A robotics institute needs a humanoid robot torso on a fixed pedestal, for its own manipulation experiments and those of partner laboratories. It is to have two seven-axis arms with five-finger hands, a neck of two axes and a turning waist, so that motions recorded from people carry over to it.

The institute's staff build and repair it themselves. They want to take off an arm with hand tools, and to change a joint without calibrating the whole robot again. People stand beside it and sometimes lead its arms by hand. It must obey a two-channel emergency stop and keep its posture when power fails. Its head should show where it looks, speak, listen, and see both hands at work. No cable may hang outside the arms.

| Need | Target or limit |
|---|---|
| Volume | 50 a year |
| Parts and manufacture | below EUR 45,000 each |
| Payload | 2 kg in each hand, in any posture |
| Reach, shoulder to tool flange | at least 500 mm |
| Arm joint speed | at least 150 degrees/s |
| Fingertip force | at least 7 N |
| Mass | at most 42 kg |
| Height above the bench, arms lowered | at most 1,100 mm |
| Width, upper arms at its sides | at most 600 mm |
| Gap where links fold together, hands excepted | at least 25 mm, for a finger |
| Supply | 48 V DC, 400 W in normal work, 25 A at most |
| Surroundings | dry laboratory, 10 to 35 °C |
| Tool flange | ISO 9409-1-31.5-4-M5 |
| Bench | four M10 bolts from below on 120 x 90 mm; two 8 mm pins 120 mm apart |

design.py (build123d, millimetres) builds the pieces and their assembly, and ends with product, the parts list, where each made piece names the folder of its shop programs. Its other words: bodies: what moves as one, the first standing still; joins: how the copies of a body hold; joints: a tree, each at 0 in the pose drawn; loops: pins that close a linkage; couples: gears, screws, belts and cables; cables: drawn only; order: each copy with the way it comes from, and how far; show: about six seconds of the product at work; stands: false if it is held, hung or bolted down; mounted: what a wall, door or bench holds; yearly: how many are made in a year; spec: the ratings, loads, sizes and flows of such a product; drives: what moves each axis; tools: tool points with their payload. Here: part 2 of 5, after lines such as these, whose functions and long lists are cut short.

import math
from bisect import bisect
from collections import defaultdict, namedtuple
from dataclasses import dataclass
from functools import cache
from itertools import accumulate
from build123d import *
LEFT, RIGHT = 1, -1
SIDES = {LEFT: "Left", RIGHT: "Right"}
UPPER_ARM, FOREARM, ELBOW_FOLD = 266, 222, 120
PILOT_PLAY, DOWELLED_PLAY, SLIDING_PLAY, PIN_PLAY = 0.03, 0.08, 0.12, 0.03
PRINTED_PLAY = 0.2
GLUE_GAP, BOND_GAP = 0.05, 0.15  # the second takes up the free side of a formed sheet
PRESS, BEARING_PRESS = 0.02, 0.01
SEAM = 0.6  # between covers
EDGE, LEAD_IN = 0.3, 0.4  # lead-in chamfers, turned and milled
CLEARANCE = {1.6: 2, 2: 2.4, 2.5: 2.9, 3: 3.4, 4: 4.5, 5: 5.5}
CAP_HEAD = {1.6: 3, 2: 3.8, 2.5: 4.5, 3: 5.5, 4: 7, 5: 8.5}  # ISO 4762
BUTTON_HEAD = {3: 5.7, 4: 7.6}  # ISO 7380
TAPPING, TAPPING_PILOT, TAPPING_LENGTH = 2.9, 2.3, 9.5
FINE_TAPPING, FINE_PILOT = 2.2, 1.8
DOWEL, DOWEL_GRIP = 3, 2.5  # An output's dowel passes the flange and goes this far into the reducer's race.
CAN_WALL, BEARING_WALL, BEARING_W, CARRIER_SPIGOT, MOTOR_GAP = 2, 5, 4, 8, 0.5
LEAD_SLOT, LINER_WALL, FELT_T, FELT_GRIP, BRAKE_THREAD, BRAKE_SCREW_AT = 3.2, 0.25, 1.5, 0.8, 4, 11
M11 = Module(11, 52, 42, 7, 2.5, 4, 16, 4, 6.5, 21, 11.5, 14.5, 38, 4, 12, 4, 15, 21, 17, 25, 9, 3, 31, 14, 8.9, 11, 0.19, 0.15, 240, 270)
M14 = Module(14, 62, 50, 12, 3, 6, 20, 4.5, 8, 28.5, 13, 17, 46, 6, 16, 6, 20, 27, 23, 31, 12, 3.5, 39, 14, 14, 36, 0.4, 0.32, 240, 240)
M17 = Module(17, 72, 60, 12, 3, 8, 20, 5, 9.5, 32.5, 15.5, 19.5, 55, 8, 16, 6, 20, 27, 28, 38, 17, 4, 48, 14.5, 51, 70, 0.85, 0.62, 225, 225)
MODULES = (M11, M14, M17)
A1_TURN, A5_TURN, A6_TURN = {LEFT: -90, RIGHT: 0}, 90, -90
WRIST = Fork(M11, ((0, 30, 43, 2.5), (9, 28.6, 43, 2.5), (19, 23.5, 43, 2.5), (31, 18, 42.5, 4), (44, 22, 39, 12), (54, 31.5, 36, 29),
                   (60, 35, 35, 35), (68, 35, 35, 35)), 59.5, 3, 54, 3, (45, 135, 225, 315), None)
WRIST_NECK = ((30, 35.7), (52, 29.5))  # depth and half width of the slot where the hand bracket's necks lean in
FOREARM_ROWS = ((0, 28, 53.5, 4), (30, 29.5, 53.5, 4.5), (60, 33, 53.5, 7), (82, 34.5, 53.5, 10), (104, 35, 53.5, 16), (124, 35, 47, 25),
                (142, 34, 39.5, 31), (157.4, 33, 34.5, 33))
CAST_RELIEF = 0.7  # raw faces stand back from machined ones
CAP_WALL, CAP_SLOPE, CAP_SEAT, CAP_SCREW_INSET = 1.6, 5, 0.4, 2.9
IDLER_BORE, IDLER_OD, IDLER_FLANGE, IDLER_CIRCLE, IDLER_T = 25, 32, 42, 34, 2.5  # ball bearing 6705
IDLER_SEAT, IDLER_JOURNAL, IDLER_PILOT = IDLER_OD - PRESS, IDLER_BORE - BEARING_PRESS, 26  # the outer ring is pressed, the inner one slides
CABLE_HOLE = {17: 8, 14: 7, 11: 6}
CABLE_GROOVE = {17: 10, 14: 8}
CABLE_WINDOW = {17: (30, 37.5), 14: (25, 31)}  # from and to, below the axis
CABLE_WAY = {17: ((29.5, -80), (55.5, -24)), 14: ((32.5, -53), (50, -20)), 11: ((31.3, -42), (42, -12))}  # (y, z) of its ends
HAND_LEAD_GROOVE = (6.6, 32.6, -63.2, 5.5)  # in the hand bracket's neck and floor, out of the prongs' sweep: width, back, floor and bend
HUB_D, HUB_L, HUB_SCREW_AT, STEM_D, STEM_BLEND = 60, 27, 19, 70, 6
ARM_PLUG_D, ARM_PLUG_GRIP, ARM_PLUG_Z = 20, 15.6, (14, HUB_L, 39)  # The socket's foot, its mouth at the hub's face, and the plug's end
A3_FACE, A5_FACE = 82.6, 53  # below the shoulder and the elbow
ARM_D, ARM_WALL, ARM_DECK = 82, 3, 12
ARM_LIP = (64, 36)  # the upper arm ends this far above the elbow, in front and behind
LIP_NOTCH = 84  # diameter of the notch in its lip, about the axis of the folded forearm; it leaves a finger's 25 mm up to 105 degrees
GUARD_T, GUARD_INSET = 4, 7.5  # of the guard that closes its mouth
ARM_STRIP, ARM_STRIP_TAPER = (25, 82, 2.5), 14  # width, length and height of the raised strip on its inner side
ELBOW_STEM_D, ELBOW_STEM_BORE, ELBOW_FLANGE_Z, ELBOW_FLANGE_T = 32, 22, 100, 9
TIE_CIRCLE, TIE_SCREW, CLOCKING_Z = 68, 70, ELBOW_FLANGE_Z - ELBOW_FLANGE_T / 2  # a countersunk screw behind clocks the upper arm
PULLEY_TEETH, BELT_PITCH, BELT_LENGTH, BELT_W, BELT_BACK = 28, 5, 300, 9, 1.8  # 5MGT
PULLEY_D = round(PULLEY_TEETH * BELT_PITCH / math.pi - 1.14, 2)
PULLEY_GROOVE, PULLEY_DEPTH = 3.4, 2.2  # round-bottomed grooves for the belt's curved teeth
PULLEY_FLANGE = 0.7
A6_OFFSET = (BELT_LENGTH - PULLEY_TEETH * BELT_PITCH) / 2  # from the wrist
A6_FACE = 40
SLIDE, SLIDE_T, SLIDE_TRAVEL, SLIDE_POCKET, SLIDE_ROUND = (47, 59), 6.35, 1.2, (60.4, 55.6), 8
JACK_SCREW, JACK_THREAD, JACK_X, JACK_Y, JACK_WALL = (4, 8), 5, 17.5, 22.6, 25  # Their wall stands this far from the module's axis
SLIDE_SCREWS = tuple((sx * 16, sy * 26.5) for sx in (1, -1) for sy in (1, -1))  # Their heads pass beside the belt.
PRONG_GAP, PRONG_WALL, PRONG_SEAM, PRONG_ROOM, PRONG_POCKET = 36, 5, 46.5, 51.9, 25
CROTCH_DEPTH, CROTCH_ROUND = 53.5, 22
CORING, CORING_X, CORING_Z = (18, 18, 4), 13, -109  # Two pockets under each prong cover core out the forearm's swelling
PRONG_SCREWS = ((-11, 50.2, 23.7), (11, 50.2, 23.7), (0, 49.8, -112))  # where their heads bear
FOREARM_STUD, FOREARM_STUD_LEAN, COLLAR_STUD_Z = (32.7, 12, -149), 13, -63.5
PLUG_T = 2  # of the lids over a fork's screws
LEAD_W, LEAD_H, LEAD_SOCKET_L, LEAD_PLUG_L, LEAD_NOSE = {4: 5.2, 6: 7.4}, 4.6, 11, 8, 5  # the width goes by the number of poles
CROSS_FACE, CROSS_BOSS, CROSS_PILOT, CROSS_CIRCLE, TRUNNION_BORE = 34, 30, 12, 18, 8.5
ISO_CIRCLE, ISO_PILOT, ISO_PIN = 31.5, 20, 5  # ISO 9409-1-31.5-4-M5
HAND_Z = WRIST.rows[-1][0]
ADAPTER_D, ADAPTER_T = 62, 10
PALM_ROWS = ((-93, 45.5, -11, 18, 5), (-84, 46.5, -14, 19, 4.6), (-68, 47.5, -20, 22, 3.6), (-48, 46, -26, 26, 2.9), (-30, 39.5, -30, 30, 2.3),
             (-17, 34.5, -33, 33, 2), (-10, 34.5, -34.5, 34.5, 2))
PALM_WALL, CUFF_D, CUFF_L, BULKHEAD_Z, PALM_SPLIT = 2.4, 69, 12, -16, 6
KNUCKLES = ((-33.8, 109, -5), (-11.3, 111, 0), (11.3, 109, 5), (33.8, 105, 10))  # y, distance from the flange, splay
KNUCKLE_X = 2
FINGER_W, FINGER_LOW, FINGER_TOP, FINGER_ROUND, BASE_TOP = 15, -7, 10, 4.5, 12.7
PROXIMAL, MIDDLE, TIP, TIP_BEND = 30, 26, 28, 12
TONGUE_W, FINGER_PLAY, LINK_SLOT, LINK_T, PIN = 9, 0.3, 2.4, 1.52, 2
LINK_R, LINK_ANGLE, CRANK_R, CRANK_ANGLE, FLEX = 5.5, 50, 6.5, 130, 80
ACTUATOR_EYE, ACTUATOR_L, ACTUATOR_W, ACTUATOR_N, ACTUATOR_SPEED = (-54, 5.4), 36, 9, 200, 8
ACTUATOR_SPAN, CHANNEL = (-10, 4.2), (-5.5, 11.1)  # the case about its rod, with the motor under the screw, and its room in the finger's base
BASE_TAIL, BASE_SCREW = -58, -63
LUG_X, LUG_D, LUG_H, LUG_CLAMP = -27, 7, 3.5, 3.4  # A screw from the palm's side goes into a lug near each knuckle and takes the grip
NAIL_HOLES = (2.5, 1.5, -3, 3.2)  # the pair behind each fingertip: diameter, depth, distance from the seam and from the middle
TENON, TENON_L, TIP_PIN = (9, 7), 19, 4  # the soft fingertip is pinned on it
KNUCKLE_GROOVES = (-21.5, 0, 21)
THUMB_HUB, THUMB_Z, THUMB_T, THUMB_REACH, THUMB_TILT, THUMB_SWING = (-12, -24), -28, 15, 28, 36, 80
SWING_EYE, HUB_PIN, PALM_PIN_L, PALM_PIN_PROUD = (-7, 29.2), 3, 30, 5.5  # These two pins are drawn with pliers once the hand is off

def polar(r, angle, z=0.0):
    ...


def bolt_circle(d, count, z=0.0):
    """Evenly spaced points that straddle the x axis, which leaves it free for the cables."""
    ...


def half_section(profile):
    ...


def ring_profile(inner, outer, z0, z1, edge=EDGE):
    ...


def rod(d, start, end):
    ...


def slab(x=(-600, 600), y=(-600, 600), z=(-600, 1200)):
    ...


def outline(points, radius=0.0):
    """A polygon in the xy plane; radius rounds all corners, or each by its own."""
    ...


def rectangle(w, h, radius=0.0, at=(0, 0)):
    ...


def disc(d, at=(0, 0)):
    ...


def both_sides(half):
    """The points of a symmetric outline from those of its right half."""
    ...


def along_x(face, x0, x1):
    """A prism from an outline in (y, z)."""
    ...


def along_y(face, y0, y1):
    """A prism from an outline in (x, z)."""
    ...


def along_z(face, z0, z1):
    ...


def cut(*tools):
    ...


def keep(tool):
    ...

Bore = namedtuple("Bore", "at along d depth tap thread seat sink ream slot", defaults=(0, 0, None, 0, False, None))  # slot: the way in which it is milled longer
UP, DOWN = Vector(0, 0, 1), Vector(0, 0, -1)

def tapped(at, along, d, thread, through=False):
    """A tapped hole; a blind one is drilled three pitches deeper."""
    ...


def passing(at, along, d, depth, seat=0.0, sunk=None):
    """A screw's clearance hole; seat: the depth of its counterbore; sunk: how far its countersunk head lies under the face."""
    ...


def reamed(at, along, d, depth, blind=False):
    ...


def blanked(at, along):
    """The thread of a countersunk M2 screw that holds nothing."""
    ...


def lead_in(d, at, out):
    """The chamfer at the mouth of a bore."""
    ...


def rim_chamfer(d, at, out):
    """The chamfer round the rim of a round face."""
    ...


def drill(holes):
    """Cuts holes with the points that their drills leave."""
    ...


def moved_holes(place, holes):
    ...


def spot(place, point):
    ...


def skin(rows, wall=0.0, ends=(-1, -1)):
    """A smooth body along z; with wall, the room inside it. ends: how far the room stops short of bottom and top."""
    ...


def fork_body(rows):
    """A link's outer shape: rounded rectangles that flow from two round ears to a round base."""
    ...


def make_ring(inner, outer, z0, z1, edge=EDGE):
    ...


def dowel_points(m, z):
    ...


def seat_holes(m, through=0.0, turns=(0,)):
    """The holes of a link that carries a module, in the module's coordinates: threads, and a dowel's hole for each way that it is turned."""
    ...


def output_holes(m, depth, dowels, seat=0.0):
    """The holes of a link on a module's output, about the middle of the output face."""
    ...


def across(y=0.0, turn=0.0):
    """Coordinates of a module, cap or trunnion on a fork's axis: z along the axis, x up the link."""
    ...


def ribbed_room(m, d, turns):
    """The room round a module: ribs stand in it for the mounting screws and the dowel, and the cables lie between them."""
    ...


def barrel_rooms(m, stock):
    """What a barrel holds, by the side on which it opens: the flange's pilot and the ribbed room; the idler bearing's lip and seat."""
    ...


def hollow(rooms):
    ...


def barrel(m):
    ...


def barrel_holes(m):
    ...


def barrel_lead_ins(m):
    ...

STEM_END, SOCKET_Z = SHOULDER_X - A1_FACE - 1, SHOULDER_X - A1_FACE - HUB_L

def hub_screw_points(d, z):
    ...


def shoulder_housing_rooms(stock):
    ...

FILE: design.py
@cache
def shoulder_housing_casting(stock=0.0):
    with BuildPart() as part:
        add(barrel(M17))
        revolve(half_section([(0, 10), (STEM_D, 10), (STEM_D, STEM_END, 1), (0, STEM_END)]), Axis.Z)
        fillet(part.edges().filter_by(GeomType.BSPLINE), STEM_BLEND)
        hollow(shoulder_housing_rooms(stock))
    return part.part


def shoulder_housing_holes():
    return barrel_holes(M17) + [passing(p, inward, 5, (STEM_D - HUB_D) / 2 + 0.3, sunk=0.5) for p, inward in hub_screw_points(STEM_D, STEM_END + 1 - HUB_SCREW_AT)]


@cache
def make_shoulder_housing():
    with BuildPart() as part:
        add(shoulder_housing_casting())
        cut(*barrel_lead_ins(M17), lead_in(HUB_D, UP * STEM_END, UP))
        drill(shoulder_housing_holes())
    return part.part


def shoulder_hub_profile():
    return [(ARM_PLUG_D, HUB_L, 1), (HUB_D - PILOT_PLAY, HUB_L, 0.8), (HUB_D - PILOT_PLAY, -1, EDGE), (M17.out_d, -1, EDGE), (M17.out_d, 0), (14, 0, 1), (14, ARM_PLUG_Z[0], 0.5),
            (ARM_PLUG_D, ARM_PLUG_Z[0])]


def shoulder_hub_holes():
    screws = [passing(p, DOWN, 3, HUB_L, HUB_L - M17.clamp) for p in bolt_circle(M17.out_circle, M17.out_screws, HUB_L)]
    return screws + [reamed(dowel_points(M17, 0)[0], UP, DOWEL, 9, True)] + [tapped(p, inward, 5, 9) for p, inward in hub_screw_points(HUB_D, HUB_SCREW_AT)]


@cache
def make_shoulder_hub():
    """Bolted on the first module's output; the arm is plugged over it."""
    with BuildPart() as part:
        revolve(half_section(shoulder_hub_profile()), Axis.Z)
        drill(shoulder_hub_holes())
    return part.part


@cache
def make_arm_socket():
    foot, mouth, _ = ARM_PLUG_Z
    with BuildPart() as part:
        revolve(half_section([(0, foot), (ARM_PLUG_D - 2 * GLUE_GAP, foot, EDGE), (ARM_PLUG_D - 2 * GLUE_GAP, mouth, EDGE), (14, mouth, EDGE), (14, mouth - 6), (0, mouth - 6)]), Axis.Z)
        add(slab(x=(6, 8), y=(-1, 1), z=(mouth - 6, mouth)))  # key
    return part.part


@cache
def make_arm_plug():
    """Its lead leaves at the side, with slack enough for it to be plugged while the arm stands 60 mm off the hub."""
    _, mouth, end = ARM_PLUG_Z
    with BuildPart() as part:
        revolve(half_section([(0, mouth - 6), (13.9, mouth - 6, EDGE), (13.9, mouth), (ARM_PLUG_GRIP, mouth), (ARM_PLUG_GRIP, end, 1), (0, end)]), Axis.Z)
        cut(slab(x=(5.9, 8), y=(-1.1, 1.1), z=(mouth - 7, mouth)))
    return part.part


def lead_case(poles, x0, x1):
    return along_x(rectangle(LEAD_W[poles], LEAD_H, 1.5, (0, LEAD_H / 2)), x0, x1)


def lead_nose(poles, play=0.0):
    """Its two round corners key it."""
    return along_x(rectangle(LEAD_W[poles] - 1.6 - play, LEAD_H - 1.6 - play, (0, 1.2, 1.2, 0), (0, LEAD_H / 2)), 0, LEAD_NOSE)


def lead_barb(play=0.0):
    """The plug's latch: it rides in on its ramp, and is pressed out of the socket's window with a fingernail."""
    top = LEAD_H - 0.9
    window = rectangle(3, 2, 0, (3 - play, top + 0.5))
    return along_y(window if play else outline([(1.5, top), (4, top), (2, top + 0.5), (1.5, top + 0.5)]), -0.5 - play, 0.5 + play)


@cache
def make_lead_socket(poles):
    with BuildPart() as part:
        add(lead_case(poles, 0, LEAD_SOCKET_L))
        cut(lead_nose(poles), lead_barb(GLUE_GAP))
    return part.part


@cache
def make_lead_plug(poles):
    with BuildPart() as part:
        add([lead_case(poles, -LEAD_PLUG_L, 0), lead_nose(poles, 2 * PILOT_PLAY), lead_barb()])
    return part.part


def elbow_housing_rooms(stock):
    return barrel_rooms(M14, stock) | {"+Z": [rod(ELBOW_STEM_BORE, UP * 22, UP * 120)]}


@cache
def elbow_housing_casting(stock=0.0):
    top, low = ELBOW_FLANGE_Z + stock, ELBOW_FLANGE_Z - ELBOW_FLANGE_T
    flange = ARM_D - 2 * ARM_WALL - SLIDING_PLAY + 2 * stock
    with BuildPart() as part:
        add(barrel(M14))
        revolve(half_section([(0, 10), (ELBOW_STEM_D, 10), (ELBOW_STEM_D, low - 16), (ELBOW_STEM_D + 16, low), (flange, low),
                              (flange, top) if stock else (flange, top, LEAD_IN), (0, top)]), Axis.Z)
        hollow(elbow_housing_rooms(stock))
    return part.part


def elbow_housing_holes():
    """The flange's rim has a thread for the upper arm's clocking screw of either side."""
    rim = [tapped((side * (ARM_D / 2 - ARM_WALL), 0, CLOCKING_Z), (-side, 0, 0), 4, 8.5) for side in SIDES]
    return barrel_holes(M14) + [tapped(p, DOWN, 4, ELBOW_FLANGE_T, True) for p in bolt_circle(TIE_CIRCLE, 4, ELBOW_FLANGE_Z)] + rim


@cache
def make_elbow_housing():
    with BuildPart() as part:
        add(elbow_housing_casting())
        cut(*barrel_lead_ins(M14))
        drill(elbow_housing_holes())
    return part.part


def trunnion_face(side):
    """On a boss of the wrist cross, z outward."""
    return Plane((side * CROSS_FACE, 0, 0), x_dir=(0, 0, 1), z_dir=(side, 0, 0)).location


@cache
def wrist_cross_casting(stock=0.0):
    with BuildPart() as part:
        add(barrel(M11))
        add(rod(CROSS_BOSS, (-CROSS_FACE - stock, 0, 0), (CROSS_FACE + stock, 0, 0)))
        hollow(barrel_rooms(M11, stock))
    return part.part


CROSS_DOWEL = Vector(CROSS_CIRCLE / 2, 0, 0)  # keys the wrist pulley


def wrist_cross_holes():
    boss = [*(tapped(p, DOWN, 3, 10.4, True) for p in bolt_circle(CROSS_CIRCLE, 4)), reamed(CROSS_DOWEL, DOWN, DOWEL - PRESS, 6.6, True)]
    return barrel_holes(M11) + [h for side in SIDES for h in moved_holes(trunnion_face(side), boss)]


@cache
def make_wrist_cross():
    with BuildPart() as part:
        add(wrist_cross_casting())
        cut(*(rod(CROSS_PILOT, (side * 22, 0, 0), (side * 40, 0, 0)) for side in SIDES))
        cut(*barrel_lead_ins(M11), *(lead_in(CROSS_PILOT, (side * CROSS_FACE, 0, 0), (side, 0, 0)) for side in SIDES))
        drill(wrist_cross_holes())
    return part.part


def ear_face(f):
    """The seat of a cap."""
    return f.rows[0][2] - CAP_SEAT


def ear_pocket_d(f):
    return f.cap_d - 10


def base_face(f):
    return {17: A3_FACE, 14: A5_FACE}[f.module.size]


def fork_slot(f):
    half = f.module.ear_gap + CAST_RELIEF
    if f.next:
        return outline(both_sides([(half, 60), (half, -f.floor)]), (0, f.corner, f.corner, 0))
    (z0, y0), (z1, y1) = WRIST_NECK
    return outline(both_sides([(half, 60), (y0, -z0), (y1, -z1), (y1, -f.floor)]), (0, 20, 6, f.corner, f.corner, 6, 20, 0))


def head_wells(f):
    """The screws of the next module lie in these, on both sides of the bridge that covers the cable."""
    m = f.next
    return [(disc(m.out_circle + 8) & rectangle(40, 80, 0, (side * 26, 0))).face() for side in SIDES]


def cable_way(f):
    return [Vector(0, y, z) for y, z in CABLE_WAY[f.module.size]]


def fork_rooms(f, stock):
    """By the side on which they open: the ears' seats, pockets and bores, the base's recess and groove, the wells."""
    m, end = f.module, -f.rows[-1][0]
    rooms = {name: [rod(f.cap_d + SEAM, (0, side * ear_face(f), 0), (0, side * 80, 0)), rod(ear_pocket_d(f), (0, side * (m.ear_gap + m.clamp + stock), 0), (0, side * 80, 0)),
                    rod(d, (0, side * (m.ear_gap - 2), 0), (0, side * 80, 0))] for name, side, d in (("+Y", 1, m.bore + 6), ("-Y", -1, IDLER_PILOT - 2 * stock))}
    if not f.next:
        width, back, floor, bend = HAND_LEAD_GROOVE
        groove = along_x(outline([(0, floor), (back, floor), (back, 0), (0, 0)], (0, bend, 0, 0)), -width / 2, width / 2)
        return rooms | {"-Z": [rod(ISO_PILOT - 2 * stock, UP * (end - 2), UP * (1 - f.floor))], "+Z": [groove]}
    face, groove, reach = -base_face(f), CABLE_HOLE[m.size] - 0.6, f.next.flange_d / 2 + 6
    top, low = CABLE_WINDOW[m.size]  # Under the cap, it blunts the edge where the cable's drilling meets the ear's inner face.
    rooms["+Y"].append(along_y(rectangle(CABLE_HOLE[m.size] + 1, low - top, 1.5, (0, -(top + low) / 2)), m.ear_gap - 2, 80))
    return rooms | {"-Z": [rod(f.next.flange_d + 2, UP * (face - 1), UP * (end - 1)),
                           along_z(rectangle(groove, reach + 4, (3, 1, 1, 3), (0, reach / 2 - 2)), end - 1, face + CABLE_GROOVE[m.size])],
                    "+Z": [along_z(well, face + f.next.clamp, f.corner - f.floor) for well in head_wells(f)]}


@cache
def fork_casting(f, stock=0.0):
    m, end = f.module, -f.rows[-1][0]
    with BuildPart() as part:
        add(fork_body(f.rows))
        cut(along_x(fork_slot(f), -60, 60))
        add(rod(m.out_d + 2, (0, m.ear_gap - stock, 0), (0, m.ear_gap + 2, 0)))
        if stock and not f.next:
            add(rod(2 * f.rows[-1][1] - 1, UP * (end + 1), UP * (end - stock)))
        hollow(fork_rooms(f, stock))
        if f.next and not stock:
            cut(rod(f.next.out_d, UP * -base_face(f), UP * end))
    return part.part


def base_place(f):
    """The output face of the next module, z into the fork and x along the cable's groove."""
    return Pos(0, 0, -base_face(f)) * Rot(0, 0, 90)


def cap_screw_points(f, z):
    return [polar(f.cap_d / 2 - CAP_SCREW_INSET, angle, z) for angle in f.cap_screws]


def idler_place(f):
    """The floor of the idle ear's pocket, z outward."""
    return across(f.module.ear_gap + f.module.clamp, 180)


def fork_cable_hole(f):
    low, high = cable_way(f)
    return Bore(high, (low - high).normalized(), CABLE_HOLE[f.module.size], (high - low).length)


def collar_stud_points():
    return [(polar(WRIST.rows[-1][1], angle, COLLAR_STUD_Z), polar(-1, angle)) for angle in (60, 120, 240, 300)]


def fork_holes(f):
    m = f.module
    holes = moved_holes(across(m.ear_gap + m.clamp) * Rot(180, 0, 0), [passing(p, UP, 3, m.clamp) for p in bolt_circle(m.out_circle, m.out_screws)])
    holes += moved_holes(across(m.ear_gap), [reamed(p, DOWN, DOWEL + play, m.clamp + 0.2) for p, play in zip(dowel_points(m, m.clamp), (0, 0.1))])
    holes += moved_holes(idler_place(f), [tapped(p, DOWN, 3, m.clamp, True) for p in bolt_circle(IDLER_CIRCLE, 3)])
    holes += [h for turn in (0, 180) for h in moved_holes(across(ear_face(f), turn), [tapped(p, DOWN, 2, 4.4) for p in cap_screw_points(f, 0)])]
    if f.next:
        return holes + moved_holes(base_place(f), output_holes(f.next, f.next.clamp, 0) + [reamed(dowel_points(f.next, 0)[0], UP, DOWEL, f.next.clamp + 0.2)])
    t, holes = HAND_Z - f.floor, holes + [blanked(p, inward) for p, inward in collar_stud_points()]
    return holes + [tapped(p, UP, 5, t, True) for p in bolt_circle(ISO_CIRCLE, 4, -HAND_Z)] + [reamed((ISO_CIRCLE / 2, 0, -HAND_Z), UP, ISO_PIN, t + 0.2)]


@cache
def make_fork(f):
    """The shoulder fork, the elbow fork or the hand bracket."""
    with BuildPart() as part:
        add(fork_casting(f))
        cut(lead_in(IDLER_PILOT, idler_place(f).position, (0, -1, 0)), lead_in(f.next.out_d, DOWN * (base_face(f) + 1), DOWN) if f.next else lead_in(ISO_PILOT, DOWN * HAND_Z, DOWN))
        if not f.next:
            cut(rim_chamfer(2 * f.rows[-1][1], DOWN * HAND_Z, DOWN))
        drill(fork_holes(f))
        drill([fork_cable_hole(f)])
    return part.part


@cache
def make_well_plug(f):
    """Lies flush with the fork's floor and stands on a foot between the screws; a bead of silicone holds it."""
    floor = f.next.clamp - base_face(f)
    with BuildPart() as plug:
        add(along_z(Face(head_wells(f)[0].outer_wire().offset_2d(-GLUE_GAP * 3)), -f.floor - PLUG_T, -f.floor))
        add(rod(5, (10, 0, floor), (10, 0, -f.floor)))
    return plug.part


@cache
def make_cap(f):
    r, h = f.cap_d, f.cap_h + CAP_SEAT
    inner = ear_pocket_d(f) - 1
    with BuildPart() as cap:
        revolve(half_section([(0, h), (r - 2 * CAP_SLOPE, h), (r, h - f.cap_h / 2 - 0.3), (r, 0), (inner, 0), (inner - 2, h - CAP_WALL), (0, h - CAP_WALL)]), Axis.Z)
        for p in cap_screw_points(f, 0):
            cut(rod(CLEARANCE[2], p, p + UP * h), rod(4.2, p + UP * 1.2, p + UP * h))
    return cap.part


def idler_trunnion_profile(m):
    step, end, pilot = -m.clamp - 0.2, -m.clamp - 0.5 - BEARING_W, IDLER_PILOT - PILOT_PLAY
    return [(18, IDLER_T, 0.8), (IDLER_FLANGE, IDLER_T, EDGE), (IDLER_FLANGE, 0, EDGE), (pilot, 0), (pilot, step, 0.2), (IDLER_JOURNAL, step),
            (IDLER_JOURNAL, end, 0.5), (18, end, 0.5)]


def idler_trunnion_holes():
    return [passing(p, DOWN, 3, IDLER_T) for p in bolt_circle(IDLER_CIRCLE, 3, IDLER_T)]


@cache
def make_idler_trunnion(clamp):
    """Runs in the barrel's rear bearing."""
    with BuildPart() as part:
        revolve(half_section(idler_trunnion_profile(next(m for m in MODULES if m.clamp == clamp))), Axis.Z)
        drill(idler_trunnion_holes())
    return part.part


ARM_TOP = A3_FACE + M14.face  # below the shoulder
ARM_ELBOW = ARM_TOP - UPPER_ARM  # the elbow in the upper arm's coordinates
TIE_SEAT = TIE_SCREW - ELBOW_FLANGE_T + 1 + ARM_ELBOW + ELBOW_FLANGE_Z
CLOCKING_SCREW = Vector(0, ARM_D / 2, ARM_ELBOW + CLOCKING_Z)
LIP_TILT = round(math.degrees(math.atan((ARM_LIP[0] - ARM_LIP[1]) / ARM_D)))


def upper_arm_profile():
    bore, end, stop = ARM_D - 2 * ARM_WALL, ARM_ELBOW + ARM_LIP[1] - 1, ARM_ELBOW + ELBOW_FLANGE_Z
    return [(M14.body_d, 0, 0.4), (ARM_D, 0, 0.5), (ARM_D, end), (bore, end), (bore, stop), (bore - 3, stop), (bore - 3, -ARM_DECK), (M14.body_d, -ARM_DECK, 0.4)]


def upper_arm_holes():
    clocking = passing(CLOCKING_SCREW, (0, -1, 0), 4, ARM_WALL + 0.1, sunk=0.2)
    return seat_holes(M14, ARM_DECK) + [passing(p, DOWN, 4, ARM_DECK, -TIE_SEAT) for p in bolt_circle(TIE_CIRCLE, 4)] + [clocking]


def arm_lip():
    """The slanting plane in which the upper arm ends."""
    return Pos(0, 0, ARM_ELBOW + sum(ARM_LIP) / 2) * Rot(-LIP_TILT, 0, 0)


@cache
def make_upper_arm():
    with BuildPart() as part:
        revolve(half_section(upper_arm_profile()), Axis.Z)
        cut(slab(z=(-100, 0)).moved(arm_lip()), rod(LIP_NOTCH, (0, 0, 0), DOWN * FOREARM).moved(Pos(0, 0, ARM_ELBOW) * Rot(-ELBOW_FOLD, 0, 0)))
        drill(upper_arm_holes())
    return part.part


def guard_place():
    return Pos(0, 0, ARM_ELBOW + sum(ARM_LIP) / 2 + (GUARD_INSET + GUARD_T / 2) / math.cos(math.radians(LIP_TILT)))


@cache
def make_elbow_guard():
    """Two of them, bonded round the elbow's stem, keep fingers out of the upper arm."""
    with BuildPart() as guard:
        revolve(half_section(ring_profile(ELBOW_STEM_D + 2 * GLUE_GAP, ARM_D - 2 * ARM_WALL - 2 * PRINTED_PLAY, -20, 20)), Axis.Z)
        keep(slab(z=(-GUARD_T / 2, GUARD_T / 2)).rotate(Axis.X, -LIP_TILT))
        keep(slab(y=(GLUE_GAP, ARM_D)))
    return guard.part


@cache
def make_arm_strip():
    (w, length, h), inner = ARM_STRIP, ARM_D + GLUE_GAP
    with BuildPart() as strip:
        revolve(half_section([(inner, -0.5), (ARM_D + 2 * h, -0.5, 0.8), (ARM_D + 2 * h, ARM_STRIP_TAPER - length), (inner + 1.6, -length), (inner, -length)]), Axis.Z)
        keep(along_x(rectangle(w, length + 5, (6, 0, 0, 6), (0, 2.5 - length / 2)), 0, ARM_D))
    return strip.part


A5_SEAT = Pos(0, 0, A5_FACE + M11.face - FOREARM) * Rot(180, 0, 0) * Rot(0, 0, 90)
A6_SEAT = Pos(0, 0, -A6_OFFSET) * across(A6_FACE - M11.face)
PRONG_FLOOR, SLIDE_FLOOR = PRONG_GAP + PRONG_WALL, A6_FACE - M11.face - SLIDE_T


def stadium(d, top, low):
    """In (x, z), round two centres."""
    return rectangle(d, d + top - low, d / 2 - 0.01, (0, (top + low) / 2))


def prong_pocket():
    """It stands well off the belt's spans, and nearer behind the wrist pulley, where it keeps the teeth in mesh."""
    return stadium(2 * PRONG_POCKET, -1, -A6_OFFSET - SLIDE_TRAVEL)


def slide_seat():
    """In the slide's coordinates, whose x points to the wrist."""
    width, length = SLIDE_POCKET
    return rectangle(JACK_WALL + length / 2, width, SLIDE_ROUND, (JACK_WALL / 2 - length / 4, 0))


def slide_outline():
    return rectangle(*SLIDE, SLIDE_ROUND - 1)


def jack_points(height):
    """So far from the slide's edge."""
    return [Vector(side * JACK_X, JACK_Y, SLIDE[0] / 2 - A6_OFFSET + height) for side in SIDES]


def slide_slots():
    return [rectangle(CLEARANCE[3] + 2 * SLIDE_TRAVEL, CLEARANCE[3], CLEARANCE[3] / 2 - 0.001, p) for p in SLIDE_SCREWS]


def slide_holes():
    return seat_holes(M11, SLIDE_T, [A6_TURN])


@cache
def make_motor_slide():
    with BuildPart() as part:
        add(along_z(slide_outline() - slide_slots() - disc(M11.body_d), -SLIDE_T, 0))
        cut(lead_in(M11.body_d, (0, 0, 0), UP))
        drill(slide_holes())
    return part.part


def forearm_slot():
    start = CROTCH_ROUND - CROTCH_DEPTH
    return (rectangle(2 * PRONG_GAP, 80, 0, (0, start + 40)) + Face(Wire([Edge.make_ellipse(PRONG_GAP, CROTCH_ROUND, Plane((0, start, 0)))]))).face()


def forearm_room():
    """The room round the sixth module's tail, in (x, z)."""
    top, low = M11.body_d / 2 + SLIDE_TRAVEL + 0.7, -SLIDE_POCKET[1] / 2
    return rectangle(SLIDE_POCKET[0] - 2, top - low, SLIDE_ROUND, (0, (top + low) / 2 - A6_OFFSET))


def forearm_rooms(stock):
    """By the side on which they open: the prongs' pockets and bearing seats, the coring, the slide's pocket, and the rooms of two modules."""
    m, rooms, waist = M11, {}, 7
    pocket = along_y(prong_pocket(), PRONG_FLOOR, 60)
    for name, side in (("+Y", 1), ("-Y", -1)):
        rooms[name] = [pocket.rotate(Axis.Z, 90 - 90 * side), rod(IDLER_OD - 3, (0, side * 20, 0), (0, side * 50, 0)),
                       rod(IDLER_SEAT - 2 * stock, (0, side * (PRONG_FLOOR - BEARING_W + stock), 0), (0, side * 50, 0))]
        rooms[name] += [along_y(rectangle(*CORING, (sx * CORING_X, CORING_Z)), side * (SLIDE_FLOOR + CAST_RELIEF), side * 50) for sx in SIDES]
    rooms["+Y"] += [room.moved(A6_SEAT) for room in (along_z(slide_seat(), stock - SLIDE_T, 35), rod(SLIDE_POCKET[1] - 0.4, DOWN * CAST_RELIEF, UP * 35))]
    rooms["+Y"] += [along_y(stadium(m.body_d + 1.2, SLIDE_TRAVEL - A6_OFFSET, -SLIDE_TRAVEL - A6_OFFSET), waist, SLIDE_FLOOR + 2)]
    rooms["-Y"] += [along_y(forearm_room(), -50, waist)]
    steps = (rod(m.flange_d - 2 * stock, UP * stock, UP * 20), along_z(ribbed_room(m, 58, [A5_TURN]), m.rear + 5, 20), along_z(ribbed_room(m, m.flange_d - 1.8, [A5_TURN]), m.rear - 1, 20))
    return rooms | {"-Z": [room.moved(A5_SEAT) for room in steps], "+Z": [rod(JACK_SCREW[0] + 1.5, h.at, h.at + UP * 5) for h in jack_holes()]}

@cache
def forearm_casting(stock=0.0):
    """Drawn as a fork about the wrist; the belt lies in the prong at +y."""
    with BuildPart() as part:
        add(fork_body(FOREARM_ROWS))
        keep(slab(y=(-PRONG_SEAM, PRONG_SEAM)))
        cut(along_x(forearm_slot(), -60, 60))
        hollow(forearm_rooms(stock))
    return part.part


def forearm_stud_points():
    x, y, z = FOREARM_STUD
    return [(Vector(sx * x, sy * y, z), polar(-1, 90 - sx * (90 - sy * FOREARM_STUD_LEAN))) for sx in SIDES for sy in SIDES]


def forearm_holes():
    covers = [tapped((x, side * PRONG_SEAM, z), (0, -side, 0), 1.6, 5.4) for x, _, z in PRONG_SCREWS for side in SIDES]
    slide = moved_holes(A6_SEAT, [tapped((*p, -SLIDE_T), DOWN, 3, 8.5) for p in SLIDE_SCREWS])
    return moved_holes(A5_SEAT, seat_holes(M11, turns=[A5_TURN])) + slide + covers + [blanked(p, inward) for p, inward in forearm_stud_points()]


def jack_holes():
    """Each starts on a flat that is cast into the crotch."""
    return [tapped(p, DOWN, JACK_SCREW[0], JACK_THREAD, True) for p in jack_points(JACK_THREAD + JACK_WALL - SLIDE[0] / 2)]


@cache
def make_forearm():
    with BuildPart() as part:
        add(forearm_casting())
        cut(lead_in(M11.flange_d, DOWN * FOREARM_ROWS[-1][0], DOWN), *(lead_in(IDLER_SEAT, (0, side * PRONG_FLOOR, 0), (0, side, 0)) for side in SIDES))
        drill(forearm_holes() + jack_holes())
    return part.part


@cache
def make_prong_cover():
    """Under its skin, the counterbores of the two screws at its tip open into the pocket."""
    seat = CAP_HEAD[1.6] + 0.5
    with BuildPart() as cover:
        add(fork_body(FOREARM_ROWS))
        keep(slab(y=(PRONG_SEAM, 60), z=(-121, 40)))
        cut(along_y(prong_pocket(), 40, PRONG_ROOM))
        for x, y, z in PRONG_SCREWS:
            cut(rod(CLEARANCE[1.6], (x, 40, z), (x, 60, z)), rod(seat, (x, y, z), (x, 60, z)))
        for x, y, z in PRONG_SCREWS[:2]:
            window = rectangle(seat, seat, 0, (math.hypot(x, z) - seat / 2, 0)).rotate(Axis.Z, math.degrees(math.atan2(z, x)))
            cut(along_y(window, y, PRONG_ROOM))
    return cover.part


# The drive pulley has a flange on the belt's inner side, the wrist pulley one on its outer side.
BELT_Y, BELT_PLAY = PRONG_FLOOR + 0.6, 0.2
TEETH_Y = (BELT_Y - BELT_PLAY, BELT_Y + BELT_W + BELT_PLAY)
PULLEY_TOP, FLANGE_D = TEETH_Y[1] + PULLEY_FLANGE, round(PULLEY_D + 3.2, 1)


def pulley_teeth():
    groove = rectangle(8, PULLEY_GROOVE, (0, 0, PULLEY_GROOVE / 2 - 0.001, PULLEY_GROOVE / 2 - 0.001), (PULLEY_D / 2 - PULLEY_DEPTH + 4, 0))
    return [groove.rotate(Axis.Z, 360 * k / PULLEY_TEETH) for k in range(PULLEY_TEETH)]


def drive_pulley_profile():
    top, low = PULLEY_TOP - A6_FACE, TEETH_Y[0] - A6_FACE
    return [(12, top, EDGE), (PULLEY_D, top), (PULLEY_D, low), (FLANGE_D, low, 0.2), (FLANGE_D, low - PULLEY_FLANGE), (M11.out_d + 3, low - PULLEY_FLANGE), (M11.out_d + 3, -1),
            (M11.out_d, -1, EDGE), (M11.out_d, 0), (12, 0, EDGE)]


def drive_pulley_holes():
    top = PULLEY_TOP - A6_FACE
    return output_holes(M11, top, 0, top - M11.clamp) + [reamed(dowel_points(M11, top)[0], DOWN, DOWEL, top + 0.2)]


@cache
def make_drive_pulley():
    with BuildPart() as part:
        revolve(half_section(drive_pulley_profile()), Axis.Z)
        add([along_z(groove, TEETH_Y[0] - A6_FACE, 20) for groove in pulley_teeth()], mode=Mode.SUBTRACT)
        drill(drive_pulley_holes())
    return part.part


CROSS_CLAMP = 10  # of the wrist trunnions under their screws


def wrist_trunnion_profile(toothed=False):
    """A pilot in the cross, the bearing's seat, its shoulder and the head."""
    shoulder, low, high, top = (y - CROSS_FACE for y in (PRONG_FLOOR, *TEETH_Y, PULLEY_TOP))
    head = ([(TRUNNION_BORE, top, 0.8), (FLANGE_D, top), (FLANGE_D, high, 0.2), (PULLEY_D, high), (PULLEY_D, low)] if toothed
            else [(TRUNNION_BORE, CROSS_CLAMP, 0.8), (IDLER_BORE + 3, CROSS_CLAMP), (IDLER_BORE + 3, low)])
    return [*head, (IDLER_BORE + 2, low), (IDLER_BORE + 2, shoulder), (IDLER_JOURNAL, shoulder), (IDLER_JOURNAL, 0, 0.4),
            (CROSS_PILOT - PILOT_PLAY, 0), (CROSS_PILOT - PILOT_PLAY, -2.5, EDGE), (TRUNNION_BORE, -2.5, 0.5)]


def wrist_trunnion_holes(top):
    return [passing(p, DOWN, 3, top, top - CROSS_CLAMP) for p in bolt_circle(CROSS_CIRCLE, 4, top)]


@cache
def make_wrist_trunnion():
    with BuildPart() as part:
        revolve(half_section(wrist_trunnion_profile()), Axis.Z)
        drill(wrist_trunnion_holes(CROSS_CLAMP))
    return part.part


def make_trunnion_liner():
    """The wires turn in it."""
    return make_ring(TRUNNION_BORE - 2 * LINER_WALL, TRUNNION_BORE - PILOT_PLAY, -2.9, CROSS_CLAMP + 0.4, 0.05)


def wrist_pulley_holes():
    top = PULLEY_TOP - CROSS_FACE
    return wrist_trunnion_holes(top) + [reamed(CROSS_DOWEL + UP * top, DOWN, DOWEL + 0.1, top + 0.2)]


@cache
def make_wrist_pulley():
    with BuildPart() as part:
        revolve(half_section(wrist_trunnion_profile(True)), Axis.Z)
        add([along_z(groove, 0, TEETH_Y[1] - CROSS_FACE) for groove in pulley_teeth()], mode=Mode.SUBTRACT)
        drill(wrist_pulley_holes())
    return part.part


@cache
def make_belt():
    """Its back only; the teeth lie in the pulleys' grooves"""
    with BuildPart() as belt:
        add(along_y(stadium(PULLEY_D + 2 * BELT_BACK, 0, -A6_OFFSET), BELT_Y, BELT_Y + BELT_W))
        cut(along_y(stadium(PULLEY_D, 0, -A6_OFFSET), BELT_Y, BELT_Y + BELT_W))
    return belt.part


# ======== Hands. A finger is drawn about its knuckle pin: x toward the tip, z toward its back.

def planar(r, angle):
    return tuple(polar(r, angle))[:2]


LINK_BASE, LINK_TIP, CRANK = planar(LINK_R, 180 + LINK_ANGLE), planar(LINK_R, 180 - LINK_ANGLE), planar(CRANK_R, CRANK_ANGLE)
LINK_L = math.dist(LINK_BASE, (PROXIMAL + LINK_TIP[0], LINK_TIP[1]))
PHALANX_START, CHEEK_L = 8, 9.5


def finger_bar(x0, x1, top=FINGER_TOP):
    return along_x(rectangle(FINGER_W, top - FINGER_LOW, FINGER_ROUND, (0, (top + FINGER_LOW) / 2)), x0, x1)


def through_finger(face, width=20.0):
    return along_y(face, -width / 2, width / 2)


def finger_pins(*points):
    return [reamed((x, -FINGER_W / 2, z), (0, 1, 0), PIN, FINGER_W + 0.2) for x, z in points]


def tongue(lobe):
    """Lies between the cheeks of the piece before; its lobe takes the pin of a rod or a link."""
    x, z = lobe
    return outline([(PHALANX_START + 1, -2.7), (-2, -2.7), (x - 3.6, z + 1), (x + 0.5, FINGER_TOP - 1), (PHALANX_START + 1, FINGER_TOP - 1)], (0, 2.5, 3, 4, 0))


FINGER_BASE_PINS = ((0, 0), LINK_BASE, ACTUATOR_EYE)


def finger_channel(tail):
    low, high = CHANNEL
    return along_x(rectangle(TONGUE_W + 2 * FINGER_PLAY, high - low, 2.2, (0, (low + high) / 2)), tail, 0)


def cheek_gap(x):
    """The room for a tongue, from x on."""
    return through_finger(rectangle(20, 30, 0, (x + 10, 2)), TONGUE_W + 2 * FINGER_PLAY)


@cache
def finger_base_body():
    """Holds the actuator and ends in the cheeks of the knuckle."""
    with BuildPart() as part:
        add(finger_bar(BASE_TAIL, 4, BASE_TOP))
        add(along_x(rectangle(FINGER_W, -FINGER_LOW, (1, 0, 0, 1), (0, FINGER_LOW / 2)), -CHEEK_L, 4))  # full corners round the link's pin
        cut(through_finger(outline([(-9.5, 3.2), (1.5, 3.2), (4, 0.5), (4, -4), (1, FINGER_LOW - 0.5), (9, FINGER_LOW - 0.5), (9, 20), (-9.5, 20)], (1, 2, 2, 2, 0, 0, 0, 0))))
        cut(cheek_gap(-CHEEK_L), finger_channel(BASE_TAIL))
    return part.part


@cache
def finger_base_casting():
    with BuildPart() as part:
        add(finger_base_body())
        add(along_z(rectangle(12, 9, (0, 0, 4.49, 4.49), (BASE_SCREW + 1.5, 0)), FINGER_LOW, CHANNEL[0]))
        add(rod(LUG_D, (LUG_X, 0, FINGER_LOW - LUG_H), (LUG_X, 0, FINGER_LOW + 1)))
    return part.part


def finger_base_holes():
    floor = CHANNEL[0] - FINGER_LOW
    return finger_pins(*FINGER_BASE_PINS) + [Bore(Vector(BASE_SCREW, 0, CHANNEL[0]), DOWN, 3.2, floor + 0.2), tapped((LUG_X, 0, FINGER_LOW - LUG_H), UP, 3, LUG_H + floor, True)]


@cache
def make_finger_base():
    with BuildPart() as part:
        add(finger_base_casting())
        drill(finger_base_holes())
    return part.part


def running(holes):
    return [h._replace(d=h.d + PIN_PLAY) for h in holes]


def proximal_holes():
    return running(finger_pins((0, 0))) + finger_pins(CRANK, (PROXIMAL, 0))


def link_room():
    end = PROXIMAL - CHEEK_L
    return through_finger(outline([(-12, -8), (PHALANX_START, -8), (PHALANX_START + 3, -5.5), (end, -5.5), (end, 8), (2, 8), (-2, 12), (-12, 12)]), LINK_SLOT)


@cache
def proximal_casting():
    start = PROXIMAL - CHEEK_L
    cheek = outline([(PHALANX_START, FINGER_LOW), (PROXIMAL + 6, FINGER_LOW), (PROXIMAL + 6, 2), (PROXIMAL - 8, 2.8), (start, FINGER_TOP), (PHALANX_START, FINGER_TOP)], (0, 6, 2.5, 1, 0, 0))
    with BuildPart() as part:
        add(finger_bar(PHALANX_START, PROXIMAL + 8))
        cut(through_finger(rectangle(30, 30, 0, (start + 15, 0))) - through_finger(cheek), cheek_gap(start))
        add(through_finger(tongue(CRANK), TONGUE_W))
        cut(link_room())
    return part.part


@cache
def make_proximal_phalanx():
    with BuildPart() as part:
        add(proximal_casting())
        drill(proximal_holes())
    return part.part


def tip_place(thumb):
    middle = (FINGER_TOP + FINGER_LOW) / 2
    return Pos(PHALANX_START + 2.4, 0, middle) if thumb else Pos(MIDDLE, 0, middle) * Rot(0, TIP_BEND, 0)


def middle_holes(thumb):
    d, depth, x, y = NAIL_HOLES
    nail = [Bore(Vector(x, side * y, (FINGER_TOP - FINGER_LOW) / 2), DOWN, d, depth) for side in SIDES if not thumb]
    return running(finger_pins((0, 0))) + finger_pins(LINK_TIP) + moved_holes(tip_place(thumb), [h._replace(d=PIN - PRESS) for h in finger_pins((TIP_PIN, 0))] + nail)


def tenon(start):
    return along_x(rectangle(*TENON, 1.5), start, TENON_L)


def link_slot():
    return through_finger(rectangle(19, 30, 0, (-1.5, 0)), LINK_SLOT)


@cache
def middle_casting(thumb):
    """That of the thumb is no more than a tongue and a tenon."""
    with BuildPart() as part:
        add(finger_bar(PHALANX_START, MIDDLE + 3))
        cut(slab(x=(0, 30)).moved(tip_place(thumb)))
        add(tenon(-1).moved(tip_place(thumb)))
        add(through_finger(tongue(LINK_TIP), TONGUE_W))
        cut(link_slot())
    return part.part


@cache
def make_middle_phalanx(thumb):
    with BuildPart() as part:
        add(middle_casting(thumb))
        drill(middle_holes(thumb))
    return part.part


@cache
def tip_body():
    high = FINGER_TOP - FINGER_LOW
    rows = ((0.3, FINGER_W, high, 0), (9, FINGER_W, high - 0.6, 0.2), (17, FINGER_W - 0.6, high - 2.4, 0.8), (23, FINGER_W - 3, high - 5.5, 1.4),
            (26.5, FINGER_W - 7, high - 10, 1.8), (TIP, 3.5, 3, 2))
    return Solid.make_loft([(Plane.YZ.offset(x) * rectangle(w, h, min(FINGER_ROUND + x / 10, 0.46 * min(w, h)), (0, lift))).outer_wire() for x, w, h, lift in rows])


@cache
def make_fingertip():
    """A cap of silicone, 60 Shore A, that is pinned on its tenon."""
    with BuildPart() as part:
        add(tip_body())
        cut(tenon(-1), rod(PIN, (TIP_PIN, -FINGER_W, 0), (TIP_PIN, FINGER_W, 0)))
    return part.part


def link_outline():
    """An S that passes under the knuckle pin and over the middle pin."""
    return outline([(-2.4, -2.4), (3, -2.4), (7, -1.6), (LINK_L - 7, -1.2), (LINK_L - 3, -2.4), (LINK_L + 2.4, -2.4),
                    (LINK_L + 2.4, 2.4), (LINK_L - 3, 2.4), (LINK_L - 7, 1.6), (7, 1.2), (3, 2.4), (-2.4, 2.4)], (2.39, 0, 0, 0, 0, 2.39) * 2)


def link_holes():
    return [reamed((x, 0, LINK_T), DOWN, PIN + PIN_PLAY, LINK_T + 0.2) for x in (0, LINK_L)]


@cache
def make_finger_link():
    with BuildPart() as link:
        extrude(link_outline(), LINK_T)
        drill(link_holes())
    return link.part


@cache
def make_actuator_case():
    """Its rear eye lies at the origin, the rod leaves toward +x."""
    low, high = ACTUATOR_SPAN
    with BuildPart() as case:
        add(along_x(rectangle(ACTUATOR_W, high - low, 3, (0, (low + high) / 2)), 3.5, 3.5 + ACTUATOR_L))
        add(through_finger(rectangle(7, 5.4, (0, 0, 2.69, 2.69), (0.8, 0)), ACTUATOR_W))
        cut(rod(PIN + PIN_PLAY, (0, -9, 0), (0, 9, 0)), rod(3.6, (14, 0, 0), (40, 0, 0)))
    return case.part


@cache
def make_actuator_rod():
    """Its eye lies at the origin."""
    with BuildPart() as push:
        add(rod(3.5, (-32, 0, 0), (-9, 0, 0)))
        add(through_finger(outline([(-10, -1.4), (-3, -1.4), (-2, -2.1), (2.1, -2.1), (2.1, 2.1), (-2, 2.1), (-3, 1.4), (-10, 1.4)], (0, 0, 0, 2.09, 2.09, 0, 0, 0)), LINK_SLOT - 0.4))
        cut(rod(PIN + PIN_PLAY, (0, -9, 0), (0, 9, 0)))
    return push.part


def finger_place(y, reach, splay):
    return Pos(KNUCKLE_X, y, -reach) * Rot(splay, 0, 0) * Rot(0, 90, 0)


def thumb_place():
    """The thumb's knuckle as seen from its hub, whose arm points to -y."""
    return Pos(0, -THUMB_REACH, 0) * Rot(-THUMB_TILT, 0, 0) * Plane((0, 0, BASE_TAIL - 2), x_dir=(0, 0, -1), z_dir=(0, -1, 0)).location


THUMB_CRANK = planar(CRANK_R, THUMB_SWING / 2)


def handed(shape, side):
    return shape if side == LEFT else shape.mirror(Plane.YZ)


def thumb_lead_way():
    """The ends of the hole for the actuator's lead."""
    return spot(thumb_place(), (BASE_TAIL + 2, 0, ACTUATOR_EYE[1] + 3.5)), Vector(7, -11, 4.5)


def thumb_base_holes():
    hub = [reamed((*p, THUMB_T / 2), DOWN, d, THUMB_T + 0.2) for p, d in (((0, 0), HUB_PIN + PIN_PLAY), (THUMB_CRANK, PIN))]
    inner, outer = thumb_lead_way()
    return hub + moved_holes(thumb_place(), finger_pins(*FINGER_BASE_PINS)) + [Bore(outer, (inner - outer).normalized(), 3, (inner - outer).length - 1)]


def thumb_rooms():
    return [room.moved(thumb_place()) for room in (finger_channel(BASE_TAIL), cheek_gap(-CHEEK_L))]


@cache
def thumb_base_casting():
    x, y = THUMB_CRANK
    arm = outline([(-4.5, 4.5), (-1.5, y + 4.2), (x + 1.5, y + 4.2), (x + 4, y - 1), (4.5, -6), (6, -16), (7, 4 - THUMB_REACH), (-7, 4 - THUMB_REACH), (-6, -16), (-4.5, -6)],
                  (4, 2, 3, 3, 3, 5, 0, 0, 5, 3))
    with BuildPart() as part:
        add(finger_base_body().moved(thumb_place()))
        add(along_x(outline([(4.2 - THUMB_REACH, THUMB_T / 2), (4.2 - THUMB_REACH, -THUMB_T / 2), (-THUMB_REACH - 1, -4), (-THUMB_REACH - 12, 3), (-THUMB_REACH - 6, THUMB_T / 2)]), -7, 7))
        add(along_z(arm, -THUMB_T / 2, THUMB_T / 2))
        cut(*thumb_rooms())
        cut(along_z(outline([(3, -4), (16, -4), (16, 12), (-8, 12), (-8, 2.8), (1, 2.8), (3, 2)]), -LINK_SLOT / 2, LINK_SLOT / 2))
    return part.part


@cache
def left_thumb_base():
    with BuildPart() as part:
        add(thumb_base_casting())
        drill(thumb_base_holes())
    return part.part


@cache
def make_thumb_base(side):
    with BuildPart() as part:
        add(handed(left_thumb_base(), side))
    return part.part


def palm_skin(wall=0.0):
    return skin(PALM_ROWS, wall, (PALM_WALL, -1) if wall else (-1, -1)).rotate(Axis.Z, -90)


PALM_SCREWS = ((-21.5, -85), (19.5, -84))  # between the finger bases, (y, z)
LEDGE_X, LEDGE_Z, KNUCKLE_RIB = KNUCKLE_X + FINGER_LOW, (-36, -56), -73  # The finger bases lie on the ledge and the rib
HAND_BOARD, HAND_BOARD_AT, HAND_BOARD_HOLES = (46, 20), (7.5, 0, -32), ((-13.5, -6.5), (13.5, -6.5))
SOCKET_EDGE, SOCKET_LANE = 19.7, 26  # of the sockets at the board's short edges, and of their leads
HAND_SOCKETS = ((-6.9, -6.7), (0, -6.7), (6.9, -6.7), (SOCKET_EDGE, -3), (-SOCKET_EDGE, -3), (SOCKET_EDGE, 4.5))
SOCKET_ORDER = {LEFT: (0, 1, 2, 3, 4, 5), RIGHT: (2, 1, 0, 4, 5, 3)}  # index to little finger, thumb, its swing


def cuff_screw_points(d):
    return [(polar(d / 2, angle, -ADAPTER_T / 2), polar(-1, angle)) for angle in (30, 150, 210, 330)]


def knuckle_windows():
    section = rectangle(FINGER_W + 0.4, BASE_TOP - FINGER_LOW + 0.2, (0, 3, 3, 0), (0, (BASE_TOP + FINGER_LOW + 0.2) / 2))
    return [along_x(section, BASE_TAIL - 0.3, 0).moved(finger_place(*k)) for k in KNUCKLES]


def palm_pin_holes():
    return [Bore(Vector(*p, BULKHEAD_Z), DOWN, d, 25) for p, d in ((THUMB_HUB, HUB_PIN), (SWING_EYE, PIN))]


def palm_holes():
    return palm_pin_holes() + [passing(p, inward, 3, (CUFF_D - ADAPTER_D) / 2 + 0.3, sunk=0.3) for p, inward in cuff_screw_points(CUFF_D)]


@cache
def left_palm():
    slot = outline([(0, 0), planar(70, -75), planar(90, -135), planar(70, 175)])
    top, low = THUMB_Z + THUMB_T / 2 + FINGER_PLAY, THUMB_Z - THUMB_T / 2 - FINGER_PLAY
    with BuildPart() as part:
        add(palm_skin())
        cut(palm_skin(PALM_WALL) - [slab(z=(top, BULKHEAD_Z)), slab(x=(LEDGE_X, -60), z=(low, LEDGE_Z[1])), slab(x=(0, -60), z=(low, LEDGE_Z[0] - 7))]
            - slab(x=(LEDGE_X, -60), z=(KNUCKLE_RIB, -120)))
        cut(slab(x=(PALM_SPLIT, 60), z=(top - 0.01, -120)), slab(z=(-CUFF_L, 5)))
        revolve(half_section([(ADAPTER_D + 0.3, -0.5, 0.5), (CUFF_D - 2, -0.5), (CUFF_D + 1, -2), (CUFF_D + 1, -CUFF_L + 3), (CUFF_D - 2, -CUFF_L + 1), (CUFF_D - 2, -CUFF_L - 1), (ADAPTER_D + 0.3, -CUFF_L - 1)]), Axis.Z)
        cut(rod(ADAPTER_D + 0.3, UP * -CUFF_L * 0.5, UP * BULKHEAD_Z), along_z(rectangle(7, 15, 2, (HAND_BOARD_AT[0] + 3, 0)), top - 1, -10), *knuckle_windows())
        cut(along_z(rectangle(4.4, 12.5, 2, (THUMB_HUB[0] + CRANK_R - 0.7, THUMB_HUB[1])), top - 1, BULKHEAD_Z))
        cut(along_z(slot.moved(Pos(*THUMB_HUB)).moved(Pos(5.5, 5.5)), low, top))
        for y, z in PALM_SCREWS:
            cut(rod(2.5, (-40, y, z), (10, y, z)), rod(4.8, (-40, y, z), (LEDGE_X - 2.5, y, z)))
        for k in KNUCKLES:
            foot = FINGER_LOW - LUG_H
            seats = ((BASE_SCREW, TAPPING_PILOT, 0, FINGER_LOW - 9), (BASE_SCREW, 9.6, 0, FINGER_LOW),
                     (LUG_X, LUG_D + 3 * PRINTED_PLAY, 0, foot - PRINTED_PLAY / 2), (LUG_X, CLEARANCE[3], 0, -30), (LUG_X, BUTTON_HEAD[3] + 0.6, foot - LUG_CLAMP, -30))
            cut(*(rod(d, (x, 0, z0), (x, 0, z1)).moved(finger_place(*k)) for x, d, z0, z1 in seats))
        x, _, z = HAND_BOARD_AT
        for y, dz in HAND_BOARD_HOLES:
            add(rod(5.4, (-3, y, z + dz), (x, y, z + dz)))
            cut(rod(FINE_PILOT, (x - 7, y, z + dz), (x, y, z + dz)))
        drill(palm_holes())
    return part.part


@cache
def make_palm(side):
    with BuildPart() as part:
        add(handed(left_palm(), side))
    return part.part


@cache
def left_hand_back():
    top = THUMB_Z + THUMB_T / 2 + FINGER_PLAY
    with BuildPart() as part:
        add(palm_skin())
        cut(palm_skin(PALM_WALL))
        keep(slab(x=(PALM_SPLIT, 60), z=(top - 0.3, -120)))
        cut(*(Solid.make_loft([Wire.make_circle(r, Plane((x + r, y, z))) for x, z, r in ((16.5, -94, 8), (21.6, -70, 2))], True) for y in KNUCKLE_GROOVES))
        for y, z in PALM_SCREWS:
            add(along_x(rectangle(5, 8, 2.4, (y, z)), LEDGE_X, 17.5))
            cut(rod(FINE_PILOT, (LEDGE_X, y, z), (LEDGE_X + 9, y, z)))
        cut(*knuckle_windows())
    return part.part


@cache
def make_hand_back(side):
    with BuildPart() as part:
        add(handed(left_hand_back(), side))
    return part.part


def hand_adapter_profile():
    """Mates with ISO 9409-1-31.5-4-M5."""
    return [(12, 3, 0.5), (ISO_PILOT - PILOT_PLAY, 3, 0.5), (ISO_PILOT - PILOT_PLAY, 0), (ADAPTER_D, 0, 0.5), (ADAPTER_D, -ADAPTER_T, 0.8), (12, -ADAPTER_T, 1)]


def hand_adapter_holes():
    return ([passing(p, UP, 5, ADAPTER_T, 5.5) for p in bolt_circle(ISO_CIRCLE, 4, -ADAPTER_T)] + [reamed((ISO_CIRCLE / 2, 0, -ADAPTER_T), UP, ISO_PIN, ADAPTER_T + 0.2)]
            + moved_holes(Rot(0, 0, 90), [tapped(p, inward, 3, 6) for p, inward in cuff_screw_points(ADAPTER_D)]))


@cache
def make_hand_adapter():
    with BuildPart() as part:
        revolve(half_section(hand_adapter_profile()), Axis.Z)
        drill(hand_adapter_holes())
    return part.part


@cache
def make_board(size, holes, d, thickness=1.6):
    with BuildPart() as board:
        extrude(rectangle(*size, 2), thickness)
        cut(*(rod(d, (*p, -1), (*p, 3)) for p in holes))
    return board.part


# ---- Units from the catalogue: fan, P-clip, stop button

FAN_S = 60  # side of the square frame
FAN_T = 15  # depth of the frame
FAN_P = 50  # pitch of the four screw holes
FAN_HOLE = 4.3  # screw hole
FAN_FL = 7.5  # thickness of each of the two flanges
FAN_BORE = 57  # air duct's inner diameter
FAN_HUB = 29  # rotor hub's diameter
FAN_BLADES = 7  # blades
FAN_ARMS = 3  # struts that hold the motor
FAN_ARM = 2.4  # depth of the struts
FAN_WIRE = 1.2  # lead's outer diameter


def make_fan_frame():
    with BuildPart() as frame:
        with BuildSketch(Plane.XY, Plane.XY.offset(FAN_T - FAN_FL)):
            RectangleRounded(FAN_S, FAN_S, (FAN_S - FAN_P) * 0.42)
        extrude(amount=FAN_FL)
        with Locations((0, 0, FAN_T / 2)):
            Cylinder(FAN_S / 2 - 0.2, FAN_T)
            Cylinder(FAN_BORE / 2, FAN_T, mode=Mode.SUBTRACT)
        with Locations((0, 0, FAN_ARM / 2)):
            Cylinder(FAN_HUB / 2, FAN_ARM)  # motor's base, with the circuit board inside
        reach = (FAN_BORE + 1 - FAN_HUB) / 2 + 1
        for k in range(FAN_ARMS):
            with Locations(Location((0, 0, 0), (0, 0, 360 / FAN_ARMS * k - 90)) * Location((FAN_HUB / 2 - 1 + reach / 2, 0, FAN_ARM / 2))):
                Box(reach, 2 * FAN_WIRE + 1.4, FAN_ARM)
        with Locations(*[(x, y, FAN_T / 2) for x in (-FAN_P / 2, FAN_P / 2) for y in (-FAN_P / 2, FAN_P / 2)]):
            Cylinder(FAN_HOLE / 2, FAN_T, mode=Mode.SUBTRACT)
        with Locations((0, -FAN_HUB / 2 + 1 - FAN_S / 2, FAN_WIRE / 2)):
            Box(2 * FAN_WIRE + 0.1, FAN_S, FAN_WIRE + 0.1, mode=Mode.SUBTRACT)  # the leads' channel, out through the flange
    return frame.part


def make_fan_rotor():
    low, high = FAN_ARM + 0.4, FAN_T - 0.5
    tall, tip = high - low - 0.8, FAN_BORE / 2 - 0.012 * FAN_S - 0.1
    with BuildPart() as blade:
        for r, lean in ((FAN_HUB / 2 - 0.6, 48), (tip + 2, 28)):
            c, s = math.cos(math.radians(lean)), math.sin(math.radians(lean))
            half = tall / s / 2 * 0.94
            with BuildSketch(Plane((r, 0, (low + high) / 2), (0, c, s), (1, 0, 0))):
                with BuildLine():
                    ThreePointArc((-half, 0), (0, half * 0.14 + 0.5 + FAN_S / 150), (half, 0))
                    ThreePointArc((half, 0), (0, half * 0.14), (-half, 0))
                make_face()
        loft()
        with Locations((0, 0, (low + high) / 2)):
            Cylinder(tip, high - low, mode=Mode.INTERSECT)
    with BuildPart() as rotor:
        with Locations((0, 0, (low + high) / 2)):
            Cylinder(FAN_HUB / 2, high - low)
        fillet(rotor.edges().group_by(Axis.Z)[-1], FAN_HUB * 0.04)
        for k in range(FAN_BLADES):
            add(blade.part.rotate(Axis.Z, 360 / FAN_BLADES * k))
    return rotor.part


def make_fan_leads():
    start, end = -FAN_HUB / 2 + 0.9, -FAN_S / 2 - 12  # the first 12 mm of about 300
    with BuildPart() as leads:
        with Locations(*[Location((x, (start + end) / 2, FAN_WIRE / 2), (90, 0, 0)) for x in (-FAN_WIRE / 2, FAN_WIRE / 2)]):
            Cylinder(FAN_WIRE / 2 - 0.02, start - end)
    return leads.part


P_CLIP_NYLON_D = 6.5  # diameter of the cable or bundle that it holds
P_CLIP_NYLON_W = 10  # width of the band
P_CLIP_NYLON_T = 1.2  # thickness of the band
P_CLIP_NYLON_BEND = 1  # inner radius of the upper leg's bend
P_CLIP_NYLON_HOLE = 4.4  # screw hole
P_CLIP_NYLON_HX = 11.0  # from the cable's axis to the screw
P_CLIP_NYLON_END = 16.0  # from the cable's axis to the legs' end


def make_p_clip_nylon_band():
    r, b = P_CLIP_NYLON_D / 2 + P_CLIP_NYLON_T / 2, P_CLIP_NYLON_BEND + P_CLIP_NYLON_T / 2  # to the middle of the band: the loop, the upper leg's bend
    zl, zu = r + P_CLIP_NYLON_T / 2, 1.5 * P_CLIP_NYLON_T + 0.2
    fall = math.asin((zl - zu - b) / (r + b))
    xb = (r + b) * math.cos(fall)
    deg = math.degrees(fall)
    with BuildPart() as band:
        with BuildLine(Plane.XZ) as path:
            Line((P_CLIP_NYLON_END, P_CLIP_NYLON_T / 2), (0, P_CLIP_NYLON_T / 2))
            CenterArc((0, zl), r, -90, -270 - deg)
            CenterArc((xb, zu + b), b, 180 - deg, 90 + deg)
            Line((xb, zu), (P_CLIP_NYLON_END, zu))
        with BuildSketch(Plane(origin=(P_CLIP_NYLON_END, 0, P_CLIP_NYLON_T / 2), x_dir=(0, 1, 0), z_dir=(-1, 0, 0))):
            Rectangle(P_CLIP_NYLON_W, P_CLIP_NYLON_T)
        sweep(path=path.line)
        with Locations((P_CLIP_NYLON_HX, 0)):
            Cylinder(P_CLIP_NYLON_HOLE / 2, 10, mode=Mode.SUBTRACT)
        fillet(band.edges().filter_by(Axis.Z).group_by(Axis.X)[-1], 0.4 * P_CLIP_NYLON_W)  # the legs' rounded ends
    return band.part


EMERGENCY_STOP_D = 22  # threaded body in the hole
EMERGENCY_STOP_COLLAR = 29.5  # collar diameter
EMERGENCY_STOP_COLLAR_H = 11  # collar height
EMERGENCY_STOP_HEAD = 40  # mushroom head diameter
EMERGENCY_STOP_HEAD_H = 19  # head height
EMERGENCY_STOP_RISE = 39  # head's top above the panel, without a key
EMERGENCY_STOP_TRAVEL = 5  # travel to the latch
EMERGENCY_STOP_KEY_D = 0  # lock barrel in the head, 0 for twist release
EMERGENCY_STOP_PANEL = 2  # panel thickness that it is drawn for
EMERGENCY_STOP_MAX_PANEL = 5  # thickest panel
